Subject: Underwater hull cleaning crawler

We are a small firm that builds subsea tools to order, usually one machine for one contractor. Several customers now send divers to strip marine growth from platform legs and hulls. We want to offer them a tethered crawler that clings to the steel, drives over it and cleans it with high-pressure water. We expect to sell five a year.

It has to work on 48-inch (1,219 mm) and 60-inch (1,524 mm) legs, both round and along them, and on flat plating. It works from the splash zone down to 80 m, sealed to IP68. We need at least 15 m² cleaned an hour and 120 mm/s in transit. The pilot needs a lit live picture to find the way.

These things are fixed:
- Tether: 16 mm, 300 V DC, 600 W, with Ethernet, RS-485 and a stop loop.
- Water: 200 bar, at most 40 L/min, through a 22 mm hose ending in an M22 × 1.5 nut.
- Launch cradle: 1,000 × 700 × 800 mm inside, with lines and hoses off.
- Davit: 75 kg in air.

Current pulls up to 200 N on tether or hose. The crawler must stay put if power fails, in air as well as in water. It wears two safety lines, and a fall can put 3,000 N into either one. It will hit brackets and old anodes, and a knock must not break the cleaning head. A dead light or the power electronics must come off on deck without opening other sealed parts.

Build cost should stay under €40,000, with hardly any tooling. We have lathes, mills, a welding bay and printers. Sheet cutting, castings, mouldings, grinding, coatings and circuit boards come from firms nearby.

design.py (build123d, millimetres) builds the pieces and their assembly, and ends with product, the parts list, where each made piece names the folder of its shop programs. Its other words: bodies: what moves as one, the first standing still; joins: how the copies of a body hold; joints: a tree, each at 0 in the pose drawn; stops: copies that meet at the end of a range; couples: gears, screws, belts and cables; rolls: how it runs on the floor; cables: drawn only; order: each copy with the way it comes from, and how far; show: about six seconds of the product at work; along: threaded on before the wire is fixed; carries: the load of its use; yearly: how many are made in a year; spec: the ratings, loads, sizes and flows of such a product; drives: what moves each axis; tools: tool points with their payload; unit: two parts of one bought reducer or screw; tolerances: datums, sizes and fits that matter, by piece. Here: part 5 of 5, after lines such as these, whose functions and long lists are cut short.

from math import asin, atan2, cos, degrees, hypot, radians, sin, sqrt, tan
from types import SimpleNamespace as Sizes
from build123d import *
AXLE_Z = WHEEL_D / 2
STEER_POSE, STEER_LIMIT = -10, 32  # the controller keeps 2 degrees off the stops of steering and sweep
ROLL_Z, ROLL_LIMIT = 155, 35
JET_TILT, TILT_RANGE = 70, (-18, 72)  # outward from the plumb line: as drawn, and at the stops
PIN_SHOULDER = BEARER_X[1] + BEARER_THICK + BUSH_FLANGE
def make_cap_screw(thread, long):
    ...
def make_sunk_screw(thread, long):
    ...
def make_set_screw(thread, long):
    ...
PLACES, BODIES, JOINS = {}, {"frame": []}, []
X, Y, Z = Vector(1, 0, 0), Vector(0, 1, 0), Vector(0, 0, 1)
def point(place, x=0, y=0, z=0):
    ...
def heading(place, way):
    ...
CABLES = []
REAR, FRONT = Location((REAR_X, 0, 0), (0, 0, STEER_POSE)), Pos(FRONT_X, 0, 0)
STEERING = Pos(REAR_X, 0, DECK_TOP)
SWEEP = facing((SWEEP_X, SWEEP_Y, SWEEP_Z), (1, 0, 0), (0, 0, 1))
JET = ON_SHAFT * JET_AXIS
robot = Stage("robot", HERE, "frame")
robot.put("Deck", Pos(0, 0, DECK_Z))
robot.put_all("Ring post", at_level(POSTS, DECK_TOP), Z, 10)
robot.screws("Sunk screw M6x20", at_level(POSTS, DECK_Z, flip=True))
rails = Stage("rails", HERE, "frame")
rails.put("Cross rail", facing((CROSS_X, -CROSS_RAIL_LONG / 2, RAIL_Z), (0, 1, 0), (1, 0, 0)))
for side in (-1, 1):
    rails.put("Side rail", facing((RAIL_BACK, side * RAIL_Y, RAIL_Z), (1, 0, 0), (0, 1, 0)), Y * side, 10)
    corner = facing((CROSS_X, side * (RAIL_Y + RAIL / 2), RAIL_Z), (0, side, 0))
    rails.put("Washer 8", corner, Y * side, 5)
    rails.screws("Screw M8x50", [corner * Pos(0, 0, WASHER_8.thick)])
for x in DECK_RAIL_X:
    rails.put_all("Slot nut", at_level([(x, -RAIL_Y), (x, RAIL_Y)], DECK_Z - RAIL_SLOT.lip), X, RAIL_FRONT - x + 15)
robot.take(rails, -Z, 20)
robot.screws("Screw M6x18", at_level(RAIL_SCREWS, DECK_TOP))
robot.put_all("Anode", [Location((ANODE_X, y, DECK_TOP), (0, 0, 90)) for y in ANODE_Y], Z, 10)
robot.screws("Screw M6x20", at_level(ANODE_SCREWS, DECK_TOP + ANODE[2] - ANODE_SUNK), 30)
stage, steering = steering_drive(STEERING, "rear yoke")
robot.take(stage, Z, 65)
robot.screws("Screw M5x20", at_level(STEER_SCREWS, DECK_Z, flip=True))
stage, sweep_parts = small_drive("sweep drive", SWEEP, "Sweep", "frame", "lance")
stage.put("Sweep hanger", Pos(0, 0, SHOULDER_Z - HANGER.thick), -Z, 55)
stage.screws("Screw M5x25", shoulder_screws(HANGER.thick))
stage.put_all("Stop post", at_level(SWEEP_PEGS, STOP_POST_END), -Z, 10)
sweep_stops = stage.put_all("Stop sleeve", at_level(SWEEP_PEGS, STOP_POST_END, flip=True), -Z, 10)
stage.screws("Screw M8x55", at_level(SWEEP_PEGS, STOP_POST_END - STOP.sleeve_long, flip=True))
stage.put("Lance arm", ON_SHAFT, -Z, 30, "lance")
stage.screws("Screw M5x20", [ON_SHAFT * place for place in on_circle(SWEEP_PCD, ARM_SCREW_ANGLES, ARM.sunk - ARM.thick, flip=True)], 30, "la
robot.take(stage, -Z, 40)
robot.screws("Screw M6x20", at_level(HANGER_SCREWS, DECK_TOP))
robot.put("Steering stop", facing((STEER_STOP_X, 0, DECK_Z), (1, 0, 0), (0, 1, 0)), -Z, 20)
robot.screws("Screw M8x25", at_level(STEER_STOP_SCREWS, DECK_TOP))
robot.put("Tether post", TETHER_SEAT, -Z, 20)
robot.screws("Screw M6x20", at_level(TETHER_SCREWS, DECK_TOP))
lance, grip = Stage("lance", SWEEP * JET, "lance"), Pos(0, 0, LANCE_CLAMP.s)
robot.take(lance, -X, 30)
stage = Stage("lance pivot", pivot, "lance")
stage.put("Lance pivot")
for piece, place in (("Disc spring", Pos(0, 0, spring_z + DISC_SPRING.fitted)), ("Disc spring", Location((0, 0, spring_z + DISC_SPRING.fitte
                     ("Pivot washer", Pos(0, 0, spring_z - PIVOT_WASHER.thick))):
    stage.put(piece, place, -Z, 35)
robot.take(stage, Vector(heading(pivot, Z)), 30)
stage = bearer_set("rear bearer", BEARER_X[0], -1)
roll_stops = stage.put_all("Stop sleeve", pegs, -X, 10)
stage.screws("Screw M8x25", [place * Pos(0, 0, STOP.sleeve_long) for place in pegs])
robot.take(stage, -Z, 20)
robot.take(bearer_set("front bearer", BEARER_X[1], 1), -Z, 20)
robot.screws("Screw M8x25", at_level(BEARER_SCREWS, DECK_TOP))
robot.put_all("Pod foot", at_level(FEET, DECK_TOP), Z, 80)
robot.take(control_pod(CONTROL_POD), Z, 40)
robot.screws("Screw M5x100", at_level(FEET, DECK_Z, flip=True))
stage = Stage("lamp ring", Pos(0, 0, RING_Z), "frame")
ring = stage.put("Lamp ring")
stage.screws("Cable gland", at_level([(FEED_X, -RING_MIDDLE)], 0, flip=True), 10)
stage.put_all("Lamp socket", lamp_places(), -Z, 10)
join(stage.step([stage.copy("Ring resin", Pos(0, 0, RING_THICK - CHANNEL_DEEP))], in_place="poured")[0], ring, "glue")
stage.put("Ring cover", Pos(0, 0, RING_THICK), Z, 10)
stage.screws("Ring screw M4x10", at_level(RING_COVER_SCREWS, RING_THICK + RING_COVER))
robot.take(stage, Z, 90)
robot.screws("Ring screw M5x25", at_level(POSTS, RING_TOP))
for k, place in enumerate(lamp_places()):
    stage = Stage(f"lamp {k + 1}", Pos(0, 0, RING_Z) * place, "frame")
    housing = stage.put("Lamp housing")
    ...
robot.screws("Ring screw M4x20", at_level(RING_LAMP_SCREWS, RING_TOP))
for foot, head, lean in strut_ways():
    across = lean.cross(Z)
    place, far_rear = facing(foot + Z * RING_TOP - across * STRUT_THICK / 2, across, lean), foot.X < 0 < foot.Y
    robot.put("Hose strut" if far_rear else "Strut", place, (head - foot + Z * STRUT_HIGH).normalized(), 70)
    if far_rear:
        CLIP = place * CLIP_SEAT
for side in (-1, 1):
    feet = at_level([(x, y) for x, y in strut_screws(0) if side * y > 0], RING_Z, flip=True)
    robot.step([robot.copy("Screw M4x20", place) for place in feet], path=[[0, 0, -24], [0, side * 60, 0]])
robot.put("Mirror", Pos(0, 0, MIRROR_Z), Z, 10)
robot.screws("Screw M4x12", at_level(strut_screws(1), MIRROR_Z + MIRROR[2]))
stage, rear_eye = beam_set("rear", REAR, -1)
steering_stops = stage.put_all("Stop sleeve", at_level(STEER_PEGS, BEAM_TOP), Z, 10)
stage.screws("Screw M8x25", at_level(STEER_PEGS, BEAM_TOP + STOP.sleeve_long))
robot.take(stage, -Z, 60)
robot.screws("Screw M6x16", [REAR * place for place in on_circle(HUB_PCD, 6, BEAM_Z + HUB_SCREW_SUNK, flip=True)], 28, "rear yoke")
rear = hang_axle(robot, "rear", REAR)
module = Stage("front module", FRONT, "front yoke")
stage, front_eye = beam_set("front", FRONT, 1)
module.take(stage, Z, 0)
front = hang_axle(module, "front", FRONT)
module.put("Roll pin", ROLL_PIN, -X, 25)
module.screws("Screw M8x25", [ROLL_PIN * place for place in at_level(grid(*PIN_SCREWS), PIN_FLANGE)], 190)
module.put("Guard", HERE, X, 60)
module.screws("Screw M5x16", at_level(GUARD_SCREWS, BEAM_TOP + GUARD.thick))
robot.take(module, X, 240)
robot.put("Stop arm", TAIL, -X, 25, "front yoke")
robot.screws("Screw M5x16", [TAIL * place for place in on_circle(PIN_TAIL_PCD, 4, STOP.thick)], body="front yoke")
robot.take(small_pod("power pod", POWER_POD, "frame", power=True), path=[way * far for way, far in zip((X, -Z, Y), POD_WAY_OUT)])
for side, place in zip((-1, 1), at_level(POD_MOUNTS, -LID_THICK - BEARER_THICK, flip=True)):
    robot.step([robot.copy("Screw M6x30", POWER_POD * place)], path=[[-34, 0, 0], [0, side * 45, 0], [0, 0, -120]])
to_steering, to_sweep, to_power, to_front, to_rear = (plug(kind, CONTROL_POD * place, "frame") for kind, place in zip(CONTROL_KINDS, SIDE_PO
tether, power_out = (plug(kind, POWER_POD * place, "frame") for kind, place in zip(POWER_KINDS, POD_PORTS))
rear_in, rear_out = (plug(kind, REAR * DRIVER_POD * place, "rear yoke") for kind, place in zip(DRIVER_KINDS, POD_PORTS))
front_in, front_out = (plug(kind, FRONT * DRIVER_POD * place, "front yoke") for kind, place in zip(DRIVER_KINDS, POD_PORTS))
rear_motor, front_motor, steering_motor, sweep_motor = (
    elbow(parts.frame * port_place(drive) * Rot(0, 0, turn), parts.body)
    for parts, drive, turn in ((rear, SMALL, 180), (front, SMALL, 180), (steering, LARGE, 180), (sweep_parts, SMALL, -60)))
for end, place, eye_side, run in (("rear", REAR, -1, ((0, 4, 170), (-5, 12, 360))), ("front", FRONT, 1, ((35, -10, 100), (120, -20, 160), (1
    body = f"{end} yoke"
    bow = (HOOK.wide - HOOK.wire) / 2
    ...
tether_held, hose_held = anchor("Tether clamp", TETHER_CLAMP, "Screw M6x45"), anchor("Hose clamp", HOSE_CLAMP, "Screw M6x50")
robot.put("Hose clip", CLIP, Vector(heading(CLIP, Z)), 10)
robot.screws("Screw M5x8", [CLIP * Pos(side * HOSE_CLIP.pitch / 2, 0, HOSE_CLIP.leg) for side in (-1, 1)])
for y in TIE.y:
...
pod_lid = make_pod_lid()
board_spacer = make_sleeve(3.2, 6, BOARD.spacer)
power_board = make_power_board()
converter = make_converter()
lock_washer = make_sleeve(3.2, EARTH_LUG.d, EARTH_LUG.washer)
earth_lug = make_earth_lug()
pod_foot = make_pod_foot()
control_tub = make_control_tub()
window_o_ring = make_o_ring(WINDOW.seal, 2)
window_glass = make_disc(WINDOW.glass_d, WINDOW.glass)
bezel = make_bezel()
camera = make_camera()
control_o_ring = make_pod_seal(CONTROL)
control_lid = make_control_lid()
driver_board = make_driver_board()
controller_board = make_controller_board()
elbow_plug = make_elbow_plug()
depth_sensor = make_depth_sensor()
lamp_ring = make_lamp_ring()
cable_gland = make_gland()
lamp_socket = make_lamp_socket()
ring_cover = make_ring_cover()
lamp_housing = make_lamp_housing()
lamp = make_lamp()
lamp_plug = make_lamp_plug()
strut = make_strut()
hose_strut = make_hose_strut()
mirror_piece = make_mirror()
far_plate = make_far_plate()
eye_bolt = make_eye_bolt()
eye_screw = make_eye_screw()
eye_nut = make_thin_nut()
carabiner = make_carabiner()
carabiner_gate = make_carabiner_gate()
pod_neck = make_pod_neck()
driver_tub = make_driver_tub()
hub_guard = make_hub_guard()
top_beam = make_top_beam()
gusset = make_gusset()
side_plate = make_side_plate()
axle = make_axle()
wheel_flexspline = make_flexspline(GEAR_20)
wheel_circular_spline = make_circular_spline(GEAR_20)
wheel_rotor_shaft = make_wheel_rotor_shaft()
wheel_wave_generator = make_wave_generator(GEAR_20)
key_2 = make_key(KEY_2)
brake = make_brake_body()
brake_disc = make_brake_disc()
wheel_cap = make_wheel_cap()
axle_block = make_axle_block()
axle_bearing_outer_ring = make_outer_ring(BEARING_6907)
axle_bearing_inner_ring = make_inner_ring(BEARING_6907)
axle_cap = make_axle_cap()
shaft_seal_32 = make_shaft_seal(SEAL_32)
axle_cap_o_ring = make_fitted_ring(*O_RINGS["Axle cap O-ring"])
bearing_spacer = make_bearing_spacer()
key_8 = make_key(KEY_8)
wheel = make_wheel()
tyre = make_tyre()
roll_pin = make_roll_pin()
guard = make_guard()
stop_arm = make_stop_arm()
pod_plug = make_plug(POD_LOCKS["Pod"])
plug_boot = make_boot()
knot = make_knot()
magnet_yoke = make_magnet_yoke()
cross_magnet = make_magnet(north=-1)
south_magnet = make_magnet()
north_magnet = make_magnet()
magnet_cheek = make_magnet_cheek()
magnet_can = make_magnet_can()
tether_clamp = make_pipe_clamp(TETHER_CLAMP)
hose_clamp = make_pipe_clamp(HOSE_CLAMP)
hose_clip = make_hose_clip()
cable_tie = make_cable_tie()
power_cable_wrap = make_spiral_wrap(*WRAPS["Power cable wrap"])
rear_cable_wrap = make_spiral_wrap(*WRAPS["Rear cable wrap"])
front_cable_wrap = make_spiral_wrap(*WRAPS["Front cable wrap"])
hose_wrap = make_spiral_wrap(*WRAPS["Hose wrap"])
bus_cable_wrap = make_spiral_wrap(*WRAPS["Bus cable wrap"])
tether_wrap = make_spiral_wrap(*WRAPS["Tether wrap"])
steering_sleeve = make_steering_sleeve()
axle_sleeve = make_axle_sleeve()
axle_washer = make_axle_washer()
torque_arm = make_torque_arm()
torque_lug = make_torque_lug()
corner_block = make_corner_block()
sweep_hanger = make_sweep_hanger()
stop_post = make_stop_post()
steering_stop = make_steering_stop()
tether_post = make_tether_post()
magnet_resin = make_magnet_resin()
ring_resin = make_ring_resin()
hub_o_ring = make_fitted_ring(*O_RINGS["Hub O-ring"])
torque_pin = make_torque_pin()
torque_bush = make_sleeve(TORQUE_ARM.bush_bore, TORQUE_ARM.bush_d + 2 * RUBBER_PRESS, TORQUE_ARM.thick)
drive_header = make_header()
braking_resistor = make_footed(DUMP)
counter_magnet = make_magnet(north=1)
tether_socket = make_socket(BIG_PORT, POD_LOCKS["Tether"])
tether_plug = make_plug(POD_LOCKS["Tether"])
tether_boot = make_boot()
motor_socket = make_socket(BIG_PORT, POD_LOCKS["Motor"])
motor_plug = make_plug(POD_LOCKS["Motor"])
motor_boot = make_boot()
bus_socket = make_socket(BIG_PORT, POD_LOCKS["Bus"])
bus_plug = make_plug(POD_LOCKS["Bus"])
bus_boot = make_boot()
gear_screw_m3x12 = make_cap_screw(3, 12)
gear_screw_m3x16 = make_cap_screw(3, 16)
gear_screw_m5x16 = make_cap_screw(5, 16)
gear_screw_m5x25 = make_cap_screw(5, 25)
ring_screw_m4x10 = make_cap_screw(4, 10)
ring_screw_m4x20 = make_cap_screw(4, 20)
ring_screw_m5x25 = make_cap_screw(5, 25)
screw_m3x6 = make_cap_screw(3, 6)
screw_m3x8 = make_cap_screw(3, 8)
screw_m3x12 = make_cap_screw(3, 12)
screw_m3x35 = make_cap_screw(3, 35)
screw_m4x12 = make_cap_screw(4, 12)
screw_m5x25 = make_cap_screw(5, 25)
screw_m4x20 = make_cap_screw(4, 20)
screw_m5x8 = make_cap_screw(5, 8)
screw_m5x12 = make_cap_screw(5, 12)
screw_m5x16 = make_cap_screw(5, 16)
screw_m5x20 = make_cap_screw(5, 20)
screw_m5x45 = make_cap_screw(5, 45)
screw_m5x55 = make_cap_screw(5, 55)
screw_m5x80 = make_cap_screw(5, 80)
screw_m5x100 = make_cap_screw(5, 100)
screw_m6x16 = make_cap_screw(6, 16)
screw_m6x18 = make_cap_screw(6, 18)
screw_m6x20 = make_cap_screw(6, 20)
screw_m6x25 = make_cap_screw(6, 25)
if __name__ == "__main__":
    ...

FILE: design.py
    screw_m6x30 = make_cap_screw(6, 30)
    screw_m6x45 = make_cap_screw(6, 45)
    screw_m6x50 = make_cap_screw(6, 50)
    screw_m6x100 = make_cap_screw(6, 100)
    screw_m8x25 = make_cap_screw(8, 25)
    screw_m8x50 = make_cap_screw(8, 50)
    screw_m8x70 = make_cap_screw(8, 70)
    screw_m6x14 = make_cap_screw(6, 14)
    screw_m8x55 = make_cap_screw(8, 55)
    screw_m10x25 = make_cap_screw(10, 25)
    set_screw_m8x10 = make_set_screw(8, 10)
    sunk_screw_m3x8 = make_sunk_screw(3, 8)
    sunk_screw_m4x16 = make_sunk_screw(4, 16)
    sunk_screw_m6x20 = make_sunk_screw(6, 20)
    assembly = Compound(children=[
        *[place * deck for place in PLACES["Deck"]],  # Deck
        *[place * ring_post for place in PLACES["Ring post"]],  # Ring post
        *[place * cross_rail for place in PLACES["Cross rail"]],  # Cross rail
        *[place * side_rail for place in PLACES["Side rail"]],  # Side rail
        *[place * washer_8 for place in PLACES["Washer 8"]],  # Washer 8
        *[place * slot_nut for place in PLACES["Slot nut"]],  # Slot nut
        *[place * anode for place in PLACES["Anode"]],  # Anode
        *[place * steering_case for place in PLACES["Steering case"]],  # Steering case
        *[place * steering_hub for place in PLACES["Steering hub"]],  # Steering hub
        *[place * steering_bearing_outer_ring for place in PLACES["Steering bearing outer ring"]],  # Steering bearing outer ring
        *[place * steering_bearing_inner_ring for place in PLACES["Steering bearing inner ring"]],  # Steering bearing inner ring
        *[place * dowel for place in PLACES["Dowel"]],  # Dowel
        *[place * diamond_pin for place in PLACES["Diamond pin"]],  # Diamond pin

        *[place * seal_plate for place in PLACES["Seal plate"]],  # Seal plate
        *[place * shaft_seal_58 for place in PLACES["Shaft seal 58"]],  # Shaft seal 58
        *[place * seal_plate_o_ring for place in PLACES["Seal plate O-ring"]],  # Seal plate O-ring
        *[place * steering_friction_shim for place in PLACES["Steering friction shim"]],  # Steering friction shim
        *[place * steering_flexspline for place in PLACES["Steering flexspline"]],  # Steering flexspline
        *[place * steering_clamp_ring for place in PLACES["Steering clamp ring"]],  # Steering clamp ring
        *[place * steering_circular_spline for place in PLACES["Steering circular spline"]],  # Steering circular spline
        *[place * steering_rotor_shaft for place in PLACES["Steering rotor shaft"]],  # Steering rotor shaft
        *[place * steering_rotor for place in PLACES["Steering rotor"]],  # Steering rotor
        *[place * key_5 for place in PLACES["Key 5"]],  # Key 5
        *[place * steering_wave_generator for place in PLACES["Steering wave generator"]],  # Steering wave generator
        *[place * circlip_14 for place in PLACES["Circlip 14"]],  # Circlip 14
        *[place * pilot_bearing_outer_ring for place in PLACES["Pilot bearing outer ring"]],  # Pilot bearing outer ring
        *[place * pilot_bearing_inner_ring for place in PLACES["Pilot bearing inner ring"]],  # Pilot bearing inner ring
        *[place * rotor_bearing_outer_ring for place in PLACES["Rotor bearing outer ring"]],  # Rotor bearing outer ring
        *[place * rotor_bearing_inner_ring for place in PLACES["Rotor bearing inner ring"]],  # Rotor bearing inner ring
        *[place * circlip_24 for place in PLACES["Circlip 24"]],  # Circlip 24
        *[place * circlip_12 for place in PLACES["Circlip 12"]],  # Circlip 12
        *[place * steering_motor_case for place in PLACES["Steering motor case"]],  # Steering motor case
        *[place * wave_washer for place in PLACES["Wave washer"]],  # Wave washer
        *[place * steering_stator for place in PLACES["Steering stator"]],  # Steering stator
        *[place * steering_windings for place in PLACES["Steering windings"]],  # Steering windings
        *[place * steering_case_seal for place in PLACES["Steering case seal"]],  # Steering case seal
        *[place * encoder_magnet for place in PLACES["Encoder magnet"]],  # Encoder magnet
        *[place * encoder for place in PLACES["Encoder"]],  # Encoder
        *[place * steering_cap for place in PLACES["Steering cap"]],  # Steering cap
        *[place * drive_socket for place in PLACES["Drive socket"]],  # Drive socket
        *[place * gear_case for place in PLACES["Gear case"]],  # Gear case
        *[place * output_bearing_outer_ring for place in PLACES["Output bearing outer ring"]],  # Output bearing outer ring
        *[place * output_bearing_inner_ring for place in PLACES["Output bearing inner ring"]],  # Output bearing inner ring
        *[place * bearing_nut for place in PLACES["Bearing nut"]],  # Bearing nut
        *[place * sweep_shaft for place in PLACES["Sweep shaft"]],  # Sweep shaft
        *[place * circlip_30 for place in PLACES["Circlip 30"]],  # Circlip 30
        *[place * shaft_seal_30 for place in PLACES["Shaft seal 30"]],  # Shaft seal 30
        *[place * friction_shim for place in PLACES["Friction shim"]],  # Friction shim
        *[place * sweep_flexspline for place in PLACES["Sweep flexspline"]],  # Sweep flexspline
        *[place * clamp_ring for place in PLACES["Clamp ring"]],  # Clamp ring
        *[place * sweep_circular_spline for place in PLACES["Sweep circular spline"]],  # Sweep circular spline
        *[place * sweep_rotor_shaft for place in PLACES["Sweep rotor shaft"]],  # Sweep rotor shaft
        *[place * rotor for place in PLACES["Rotor"]],  # Rotor
        *[place * key_3 for place in PLACES["Key 3"]],  # Key 3
        *[place * sweep_wave_generator for place in PLACES["Sweep wave generator"]],  # Sweep wave generator
        *[place * circlip_9 for place in PLACES["Circlip 9"]],  # Circlip 9
        *[place * motor_case_piece for place in PLACES["Motor case"]],  # Motor case
        *[place * stator for place in PLACES["Stator"]],  # Stator
        *[place * windings for place in PLACES["Windings"]],  # Windings
        *[place * case_seal for place in PLACES["Case seal"]],  # Case seal
        *[place * sweep_cap for place in PLACES["Sweep cap"]],  # Sweep cap
        *[place * lance_arm for place in PLACES["Lance arm"]],  # Lance arm
        *[place * lance_clamp for place in PLACES["Lance clamp"]],  # Lance clamp
        *[place * lance_piece for place in PLACES["Lance"]],  # Lance
        *[place * lance_seal for place in PLACES["Lance seal"]],  # Lance seal
        *[place * nozzle for place in PLACES["Nozzle"]],  # Nozzle
        *[place * swivel for place in PLACES["Swivel"]],  # Swivel
        *[place * lance_pivot for place in PLACES["Lance pivot"]],  # Lance pivot
        *[place * pivot_washer for place in PLACES["Pivot washer"]],  # Pivot washer
        *[place * disc_spring for place in PLACES["Disc spring"]],  # Disc spring
        *[place * roll_bearer for place in PLACES["Roll bearer"]],  # Roll bearer
        *[place * roll_bush for place in PLACES["Roll bush"]],  # Roll bush
        *[place * stop_sleeve for place in PLACES["Stop sleeve"]],  # Stop sleeve
        *[place * power_tub for place in PLACES["Power tub"]],  # Power tub
        *[place * pod_socket for place in PLACES["Pod socket"]],  # Pod socket
        *[place * fuse_holder for place in PLACES["Fuse holder"]],  # Fuse holder
        *[place * bonded_seal for place in PLACES["Bonded seal"]],  # Bonded seal
        *[place * test_plug for place in PLACES["Test plug"]],  # Test plug
        *[place * pod_o_ring for place in PLACES["Pod O-ring"]],  # Pod O-ring
        *[place * pod_lid for place in PLACES["Pod lid"]],  # Pod lid
        *[place * board_spacer for place in PLACES["Board spacer"]],  # Board spacer
        *[place * power_board for place in PLACES["Power board"]],  # Power board
        *[place * converter for place in PLACES["Converter"]],  # Converter
        *[place * lock_washer for place in PLACES["Lock washer"]],  # Lock washer
        *[place * earth_lug for place in PLACES["Earth lug"]],  # Earth lug
        *[place * pod_foot for place in PLACES["Pod foot"]],  # Pod foot
        *[place * control_tub for place in PLACES["Control tub"]],  # Control tub
        *[place * window_o_ring for place in PLACES["Window O-ring"]],  # Window O-ring
        *[place * window_glass for place in PLACES["Window glass"]],  # Window glass
        *[place * bezel for place in PLACES["Bezel"]],  # Bezel
        *[place * camera for place in PLACES["Camera"]],  # Camera
        *[place * control_o_ring for place in PLACES["Control O-ring"]],  # Control O-ring
        *[place * control_lid for place in PLACES["Control lid"]],  # Control lid
        *[place * driver_board for place in PLACES["Driver board"]],  # Driver board
        *[place * controller_board for place in PLACES["Controller board"]],  # Controller board
        *[place * elbow_plug for place in PLACES["Elbow plug"]],  # Elbow plug
        *[place * depth_sensor for place in PLACES["Depth sensor"]],  # Depth sensor
        *[place * lamp_ring for place in PLACES["Lamp ring"]],  # Lamp ring
        *[place * cable_gland for place in PLACES["Cable gland"]],  # Cable gland
        *[place * lamp_socket for place in PLACES["Lamp socket"]],  # Lamp socket
        *[place * ring_cover for place in PLACES["Ring cover"]],  # Ring cover
        *[place * lamp_housing for place in PLACES["Lamp housing"]],  # Lamp housing
        *[place * lamp for place in PLACES["Lamp"]],  # Lamp
        *[place * lamp_plug for place in PLACES["Lamp plug"]],  # Lamp plug
        *[place * strut for place in PLACES["Strut"]],  # Strut
        *[place * hose_strut for place in PLACES["Hose strut"]],  # Hose strut
        *[place * mirror_piece for place in PLACES["Mirror"]],  # Mirror
        *[place * far_plate for place in PLACES["Far plate"]],  # Far plate
        *[place * eye_bolt for place in PLACES["Eye bolt"]],  # Eye bolt
        *[place * eye_screw for place in PLACES["Eye screw"]],  # Eye screw
        *[place * eye_nut for place in PLACES["Eye nut"]],  # Eye nut
        *[place * carabiner for place in PLACES["Carabiner"]],  # Carabiner
        *[place * carabiner_gate for place in PLACES["Carabiner gate"]],  # Carabiner gate
        *[place * pod_neck for place in PLACES["Pod neck"]],  # Pod neck
        *[place * driver_tub for place in PLACES["Driver tub"]],  # Driver tub
        *[place * hub_guard for place in PLACES["Hub guard"]],  # Hub guard
        *[place * top_beam for place in PLACES["Top beam"]],  # Top beam
        *[place * gusset for place in PLACES["Gusset"]],  # Gusset
        *[place * side_plate for place in PLACES["Side plate"]],  # Side plate
        *[place * axle for place in PLACES["Axle"]],  # Axle
        *[place * wheel_flexspline for place in PLACES["Wheel flexspline"]],  # Wheel flexspline
        *[place * wheel_circular_spline for place in PLACES["Wheel circular spline"]],  # Wheel circular spline
        *[place * wheel_rotor_shaft for place in PLACES["Wheel rotor shaft"]],  # Wheel rotor shaft
        *[place * wheel_wave_generator for place in PLACES["Wheel wave generator"]],  # Wheel wave generator
        *[place * key_2 for place in PLACES["Key 2"]],  # Key 2
        *[place * brake for place in PLACES["Brake"]],  # Brake
        *[place * brake_disc for place in PLACES["Brake disc"]],  # Brake disc
        *[place * wheel_cap for place in PLACES["Wheel cap"]],  # Wheel cap
        *[place * axle_block for place in PLACES["Axle block"]],  # Axle block
        *[place * axle_bearing_outer_ring for place in PLACES["Axle bearing outer ring"]],  # Axle bearing outer ring
        *[place * axle_bearing_inner_ring for place in PLACES["Axle bearing inner ring"]],  # Axle bearing inner ring
        *[place * axle_cap for place in PLACES["Axle cap"]],  # Axle cap
        *[place * shaft_seal_32 for place in PLACES["Shaft seal 32"]],  # Shaft seal 32
        *[place * axle_cap_o_ring for place in PLACES["Axle cap O-ring"]],  # Axle cap O-ring
        *[place * bearing_spacer for place in PLACES["Bearing spacer"]],  # Bearing spacer
        *[place * key_8 for place in PLACES["Key 8"]],  # Key 8
        *[place * wheel for place in PLACES["Wheel"]],  # Wheel
        *[place * tyre for place in PLACES["Tyre"]],  # Tyre
        *[place * roll_pin for place in PLACES["Roll pin"]],  # Roll pin
        *[place * guard for place in PLACES["Guard"]],  # Guard
        *[place * stop_arm for place in PLACES["Stop arm"]],  # Stop arm
        *[place * pod_plug for place in PLACES["Pod plug"]],  # Pod plug
        *[place * plug_boot for place in PLACES["Plug boot"]],  # Plug boot
        *[place * knot for place in PLACES["Knot"]],  # Knot
        *[place * magnet_yoke for place in PLACES["Magnet yoke"]],  # Magnet yoke
        *[place * cross_magnet for place in PLACES["Cross magnet"]],  # Cross magnet
        *[place * south_magnet for place in PLACES["South magnet"]],  # South magnet
        *[place * north_magnet for place in PLACES["North magnet"]],  # North magnet
        *[place * magnet_cheek for place in PLACES["Magnet cheek"]],  # Magnet cheek
        *[place * magnet_can for place in PLACES["Magnet can"]],  # Magnet can
        *[place * tether_clamp for place in PLACES["Tether clamp"]],  # Tether clamp
        *[place * hose_clamp for place in PLACES["Hose clamp"]],  # Hose clamp
        *[place * hose_clip for place in PLACES["Hose clip"]],  # Hose clip
        *[place * cable_tie for place in PLACES["Cable tie"]],  # Cable tie
        *[place * power_cable_wrap for place in PLACES["Power cable wrap"]],  # Power cable wrap
        *[place * rear_cable_wrap for place in PLACES["Rear cable wrap"]],  # Rear cable wrap
        *[place * front_cable_wrap for place in PLACES["Front cable wrap"]],  # Front cable wrap
        *[place * hose_wrap for place in PLACES["Hose wrap"]],  # Hose wrap
        *[place * bus_cable_wrap for place in PLACES["Bus cable wrap"]],  # Bus cable wrap
        *[place * tether_wrap for place in PLACES["Tether wrap"]],  # Tether wrap
        *[place * steering_sleeve for place in PLACES["Steering sleeve"]],  # Steering sleeve
        *[place * axle_sleeve for place in PLACES["Axle sleeve"]],  # Axle sleeve
        *[place * axle_washer for place in PLACES["Axle washer"]],  # Axle washer
        *[place * torque_arm for place in PLACES["Torque arm"]],  # Torque arm
        *[place * torque_lug for place in PLACES["Torque lug"]],  # Torque lug
        *[place * corner_block for place in PLACES["Corner block"]],  # Corner block
        *[place * sweep_hanger for place in PLACES["Sweep hanger"]],  # Sweep hanger
        *[place * stop_post for place in PLACES["Stop post"]],  # Stop post
        *[place * steering_stop for place in PLACES["Steering stop"]],  # Steering stop
        *[place * tether_post for place in PLACES["Tether post"]],  # Tether post
        *[place * magnet_resin for place in PLACES["Magnet resin"]],  # Magnet resin
        *[place * ring_resin for place in PLACES["Ring resin"]],  # Ring resin
        *[place * hub_o_ring for place in PLACES["Hub O-ring"]],  # Hub O-ring
        *[place * torque_pin for place in PLACES["Torque pin"]],  # Torque pin
        *[place * torque_bush for place in PLACES["Torque bush"]],  # Torque bush
        *[place * drive_header for place in PLACES["Drive header"]],  # Drive header
        *[place * braking_resistor for place in PLACES["Braking resistor"]],  # Braking resistor
        *[place * counter_magnet for place in PLACES["Counter magnet"]],  # Counter magnet
        *[place * tether_socket for place in PLACES["Tether socket"]],  # Tether socket
        *[place * tether_plug for place in PLACES["Tether plug"]],  # Tether plug
        *[place * tether_boot for place in PLACES["Tether boot"]],  # Tether boot
        *[place * motor_socket for place in PLACES["Motor socket"]],  # Motor socket
        *[place * motor_plug for place in PLACES["Motor plug"]],  # Motor plug
        *[place * motor_boot for place in PLACES["Motor boot"]],  # Motor boot
        *[place * bus_socket for place in PLACES["Bus socket"]],  # Bus socket
        *[place * bus_plug for place in PLACES["Bus plug"]],  # Bus plug
        *[place * bus_boot for place in PLACES["Bus boot"]],  # Bus boot
        *[place * gear_screw_m3x12 for place in PLACES["Gear screw M3x12"]],  # Gear screw M3x12
        *[place * gear_screw_m3x16 for place in PLACES["Gear screw M3x16"]],  # Gear screw M3x16
        *[place * gear_screw_m5x16 for place in PLACES["Gear screw M5x16"]],  # Gear screw M5x16
        *[place * gear_screw_m5x25 for place in PLACES["Gear screw M5x25"]],  # Gear screw M5x25
        *[place * ring_screw_m4x10 for place in PLACES["Ring screw M4x10"]],  # Ring screw M4x10
        *[place * ring_screw_m4x20 for place in PLACES["Ring screw M4x20"]],  # Ring screw M4x20
        *[place * ring_screw_m5x25 for place in PLACES["Ring screw M5x25"]],  # Ring screw M5x25
        *[place * screw_m3x6 for place in PLACES["Screw M3x6"]],  # Screw M3x6
        *[place * screw_m3x8 for place in PLACES["Screw M3x8"]],  # Screw M3x8
        *[place * screw_m3x12 for place in PLACES["Screw M3x12"]],  # Screw M3x12
        *[place * screw_m3x35 for place in PLACES["Screw M3x35"]],  # Screw M3x35
        *[place * screw_m4x12 for place in PLACES["Screw M4x12"]],  # Screw M4x12
        *[place * screw_m5x25 for place in PLACES["Screw M5x25"]],  # Screw M5x25
        *[place * screw_m4x20 for place in PLACES["Screw M4x20"]],  # Screw M4x20
        *[place * screw_m5x8 for place in PLACES["Screw M5x8"]],  # Screw M5x8
        *[place * screw_m5x12 for place in PLACES["Screw M5x12"]],  # Screw M5x12
        *[place * screw_m5x16 for place in PLACES["Screw M5x16"]],  # Screw M5x16
        *[place * screw_m5x20 for place in PLACES["Screw M5x20"]],  # Screw M5x20
        *[place * screw_m5x45 for place in PLACES["Screw M5x45"]],  # Screw M5x45
        *[place * screw_m5x55 for place in PLACES["Screw M5x55"]],  # Screw M5x55
        *[place * screw_m5x80 for place in PLACES["Screw M5x80"]],  # Screw M5x80
        *[place * screw_m5x100 for place in PLACES["Screw M5x100"]],  # Screw M5x100
        *[place * screw_m6x16 for place in PLACES["Screw M6x16"]],  # Screw M6x16
        *[place * screw_m6x18 for place in PLACES["Screw M6x18"]],  # Screw M6x18
        *[place * screw_m6x20 for place in PLACES["Screw M6x20"]],  # Screw M6x20
        *[place * screw_m6x25 for place in PLACES["Screw M6x25"]],  # Screw M6x25
        *[place * screw_m6x30 for place in PLACES["Screw M6x30"]],  # Screw M6x30
        *[place * screw_m6x45 for place in PLACES["Screw M6x45"]],  # Screw M6x45
        *[place * screw_m6x50 for place in PLACES["Screw M6x50"]],  # Screw M6x50
        *[place * screw_m6x100 for place in PLACES["Screw M6x100"]],  # Screw M6x100
        *[place * screw_m8x25 for place in PLACES["Screw M8x25"]],  # Screw M8x25
        *[place * screw_m8x50 for place in PLACES["Screw M8x50"]],  # Screw M8x50
        *[place * screw_m8x70 for place in PLACES["Screw M8x70"]],  # Screw M8x70
        *[place * screw_m6x14 for place in PLACES["Screw M6x14"]],  # Screw M6x14
        *[place * screw_m8x55 for place in PLACES["Screw M8x55"]],  # Screw M8x55
        *[place * screw_m10x25 for place in PLACES["Screw M10x25"]],  # Screw M10x25
        *[place * set_screw_m8x10 for place in PLACES["Set screw M8x10"]],  # Set screw M8x10
        *[place * sunk_screw_m3x8 for place in PLACES["Sunk screw M3x8"]],  # Sunk screw M3x8
        *[place * sunk_screw_m4x16 for place in PLACES["Sunk screw M4x16"]],  # Sunk screw M4x16
        *[place * sunk_screw_m6x20 for place in PLACES["Sunk screw M6x20"]],  # Sunk screw M6x20
    ])

product = {
    "name": "Magnetic underwater hull cleaning crawler",
    "yearly": 5,
    "pieces": PIECES,
    "bodies": BODIES,
    "joins": JOINS,
    "tolerances": TOLERANCES,
    "joints": [
        hinge("steering", "frame", "rear yoke", STEERING, Z, range=[-STEER_LIMIT - STEER_POSE, STEER_LIMIT - STEER_POSE]),
        # Nothing drives or brakes the roll: the magnets pull the front wheels onto the steel, and the joint follows.
        hinge("front roll", "frame", "front yoke", Pos(PIN_SHOULDER, 0, ROLL_Z), X, range=[-ROLL_LIMIT, ROLL_LIMIT], holds_by="load"),
        hinge("rear wheels", "rear yoke", "rear axle", REAR * Pos(0, 0, AXLE_Z), Y),
        hinge("front wheels", "front yoke", "front axle", FRONT * Pos(0, 0, AXLE_Z), Y),
        hinge("sweep", "frame", "lance", SWEEP, Z, range=sorted(JET_TILT - tilt for tilt in TILT_RANGE)),
        *[hinge(f"{joint} motor", parts.body, parts.rotor_body, parts.frame, -Z if brake else Z) for joint, parts, *_, brake in AXES]],
    "stops": [*[{"joint": "front roll", "at": side * ROLL_LIMIT, "between": ["Stop arm-1", sleeve]} for sleeve, side in zip(roll_stops, (-1, 1))],
              *[{"joint": "steering", "at": side * STEER_LIMIT - STEER_POSE, "between": [sleeve, "Steering stop-1"]} for sleeve, side in zip(steering_stops, (-1, 1))],
              *[{"joint": "sweep", "at": JET_TILT - tilt, "between": ["Lance arm-1", sleeve]} for sleeve, tilt in zip(sweep_stops, TILT_RANGE)]],
    "couples": [{"follows": f"{joint} motor", "drive": joint, "ratio": -ratio, "between": [parts.generator, parts.cup], "unit": True}
                for joint, parts, ratio, *_ in AXES],
    "drives": [{"joint": joint, "by": [parts.stator, parts.rotor], "rated": rated, "peak": peak, "speed": speed, "brake": brake}
               for joint, parts, _, rated, peak, speed, brake in AXES],
    "rolls": {"along": [1, 0, 0], "wheels": [["front wheels", *front.tyres], ["rear wheels", *rear.tyres]]},

    "tools": [{"on": "Nozzle-1", "at": point(SWEEP * JET), "payload_kg": 10}],
    # Supply: the tether brings 300 V DC, 2 A, Ethernet, RS-485 and the stop loop to the power pod.
    #   300 V: socket -> 3.15 A fuse -> isolated converter. The earth core ends on a stud in the tub, and a lead goes on to a stud in the lid.
    #   Drive rail, 48 V, 10 A: converter -> fuse and soft-start MOSFET switch on the power board -> controller board -> four motor bridges.
    #     Above 53 V a chopper on the power board sends what the motors feed back into the braking resistor, 128 W.
    #   Service rail, 48 V, 2 A: converter -> its own fuse -> controller board.
    #   Run rail, 48 V, 0.4 A: service rail -> fuse -> stop button at the surface -> the brakes, and the gate supply and logic of each driver.
    #   24 V, 1.7 A: controller board -> fuse and lamp switch -> ring main of the eight lamps, whose splices are potted in the ring.
    #   12 V, 5 V and 3.3 V: made on the boards for gate drivers, camera, encoders, Hall, depth and attitude sensors and logic.
    # Each driver board feeds one motor with its Hall sensors, encoder and brake (pulsed down to 24 V) through one cable; all share a CAN bus.
    #   Rear and front wheels: the driver pod on their module. Steering and sweep: the two side connectors of the control pod.
    #   The cable's screen ends on the connector shells. Each Hall line has an RC filter and a Schmitt input on the board.
    # The stop button opens the run rail, which the motors can't feed: the bridges lose their gate supply and the brakes close.
    #   As a second channel the switch drops the drive rail, and the controller reads that rail's voltage to see that it has.
    "cables": CABLES,
    "order": robot.steps,
    "show": [
        {"light": True, "seconds": 0.3},
        {"move": {"steering": -STEER_POSE, "sweep": 75}, "seconds": 1.2},
        {"move": {"roll": 100, "sweep": 20}, "seconds": 1.2},
        {"move": {"roll": 200, "sweep": 75}, "seconds": 1.2},
        {"move": {"roll": 300, "sweep": 20, "steering": 22}, "seconds": 1.2},
        {"move": {"roll": 400, "sweep": 75, "steering": 34}, "seconds": 1.2}],
    "carries": [{"on": [rear_eye, front_eye], "newtons": 1200, "way": [0, 1, 0]}],  # hanging in its ropes, with the snatch of a wave
    "spec": {
        "grams": 60000,
        "volts": 300, "watts": 600, "ip": 68,
        "flows": [{"of": "water", "bar": 200, "in": point(HOSE_END, z=-2), "out": point(SWEEP * JET, z=2), "bore": 1.8}],
        "loads": [{"on": "Nozzle-1", "newtons": 100, "way": heading(SWEEP * JET, Z)},
                  *[{"on": front_eye, "newtons": 3000, "way": way} for way in ([0, 1, 0], [1, 0, 0])],  # a fall into one rope, circling and climbing
                  *[{"on": clamp, "newtons": 200, "way": [0, 1, 0]} for clamp in ("Tether clamp-1", "Hose clamp-1")],
                  *[{"on": f"Magnet yoke-{k}", "newtons": 1550, "way": [0, 0, -1]} for k in (1, 2)]]},
}
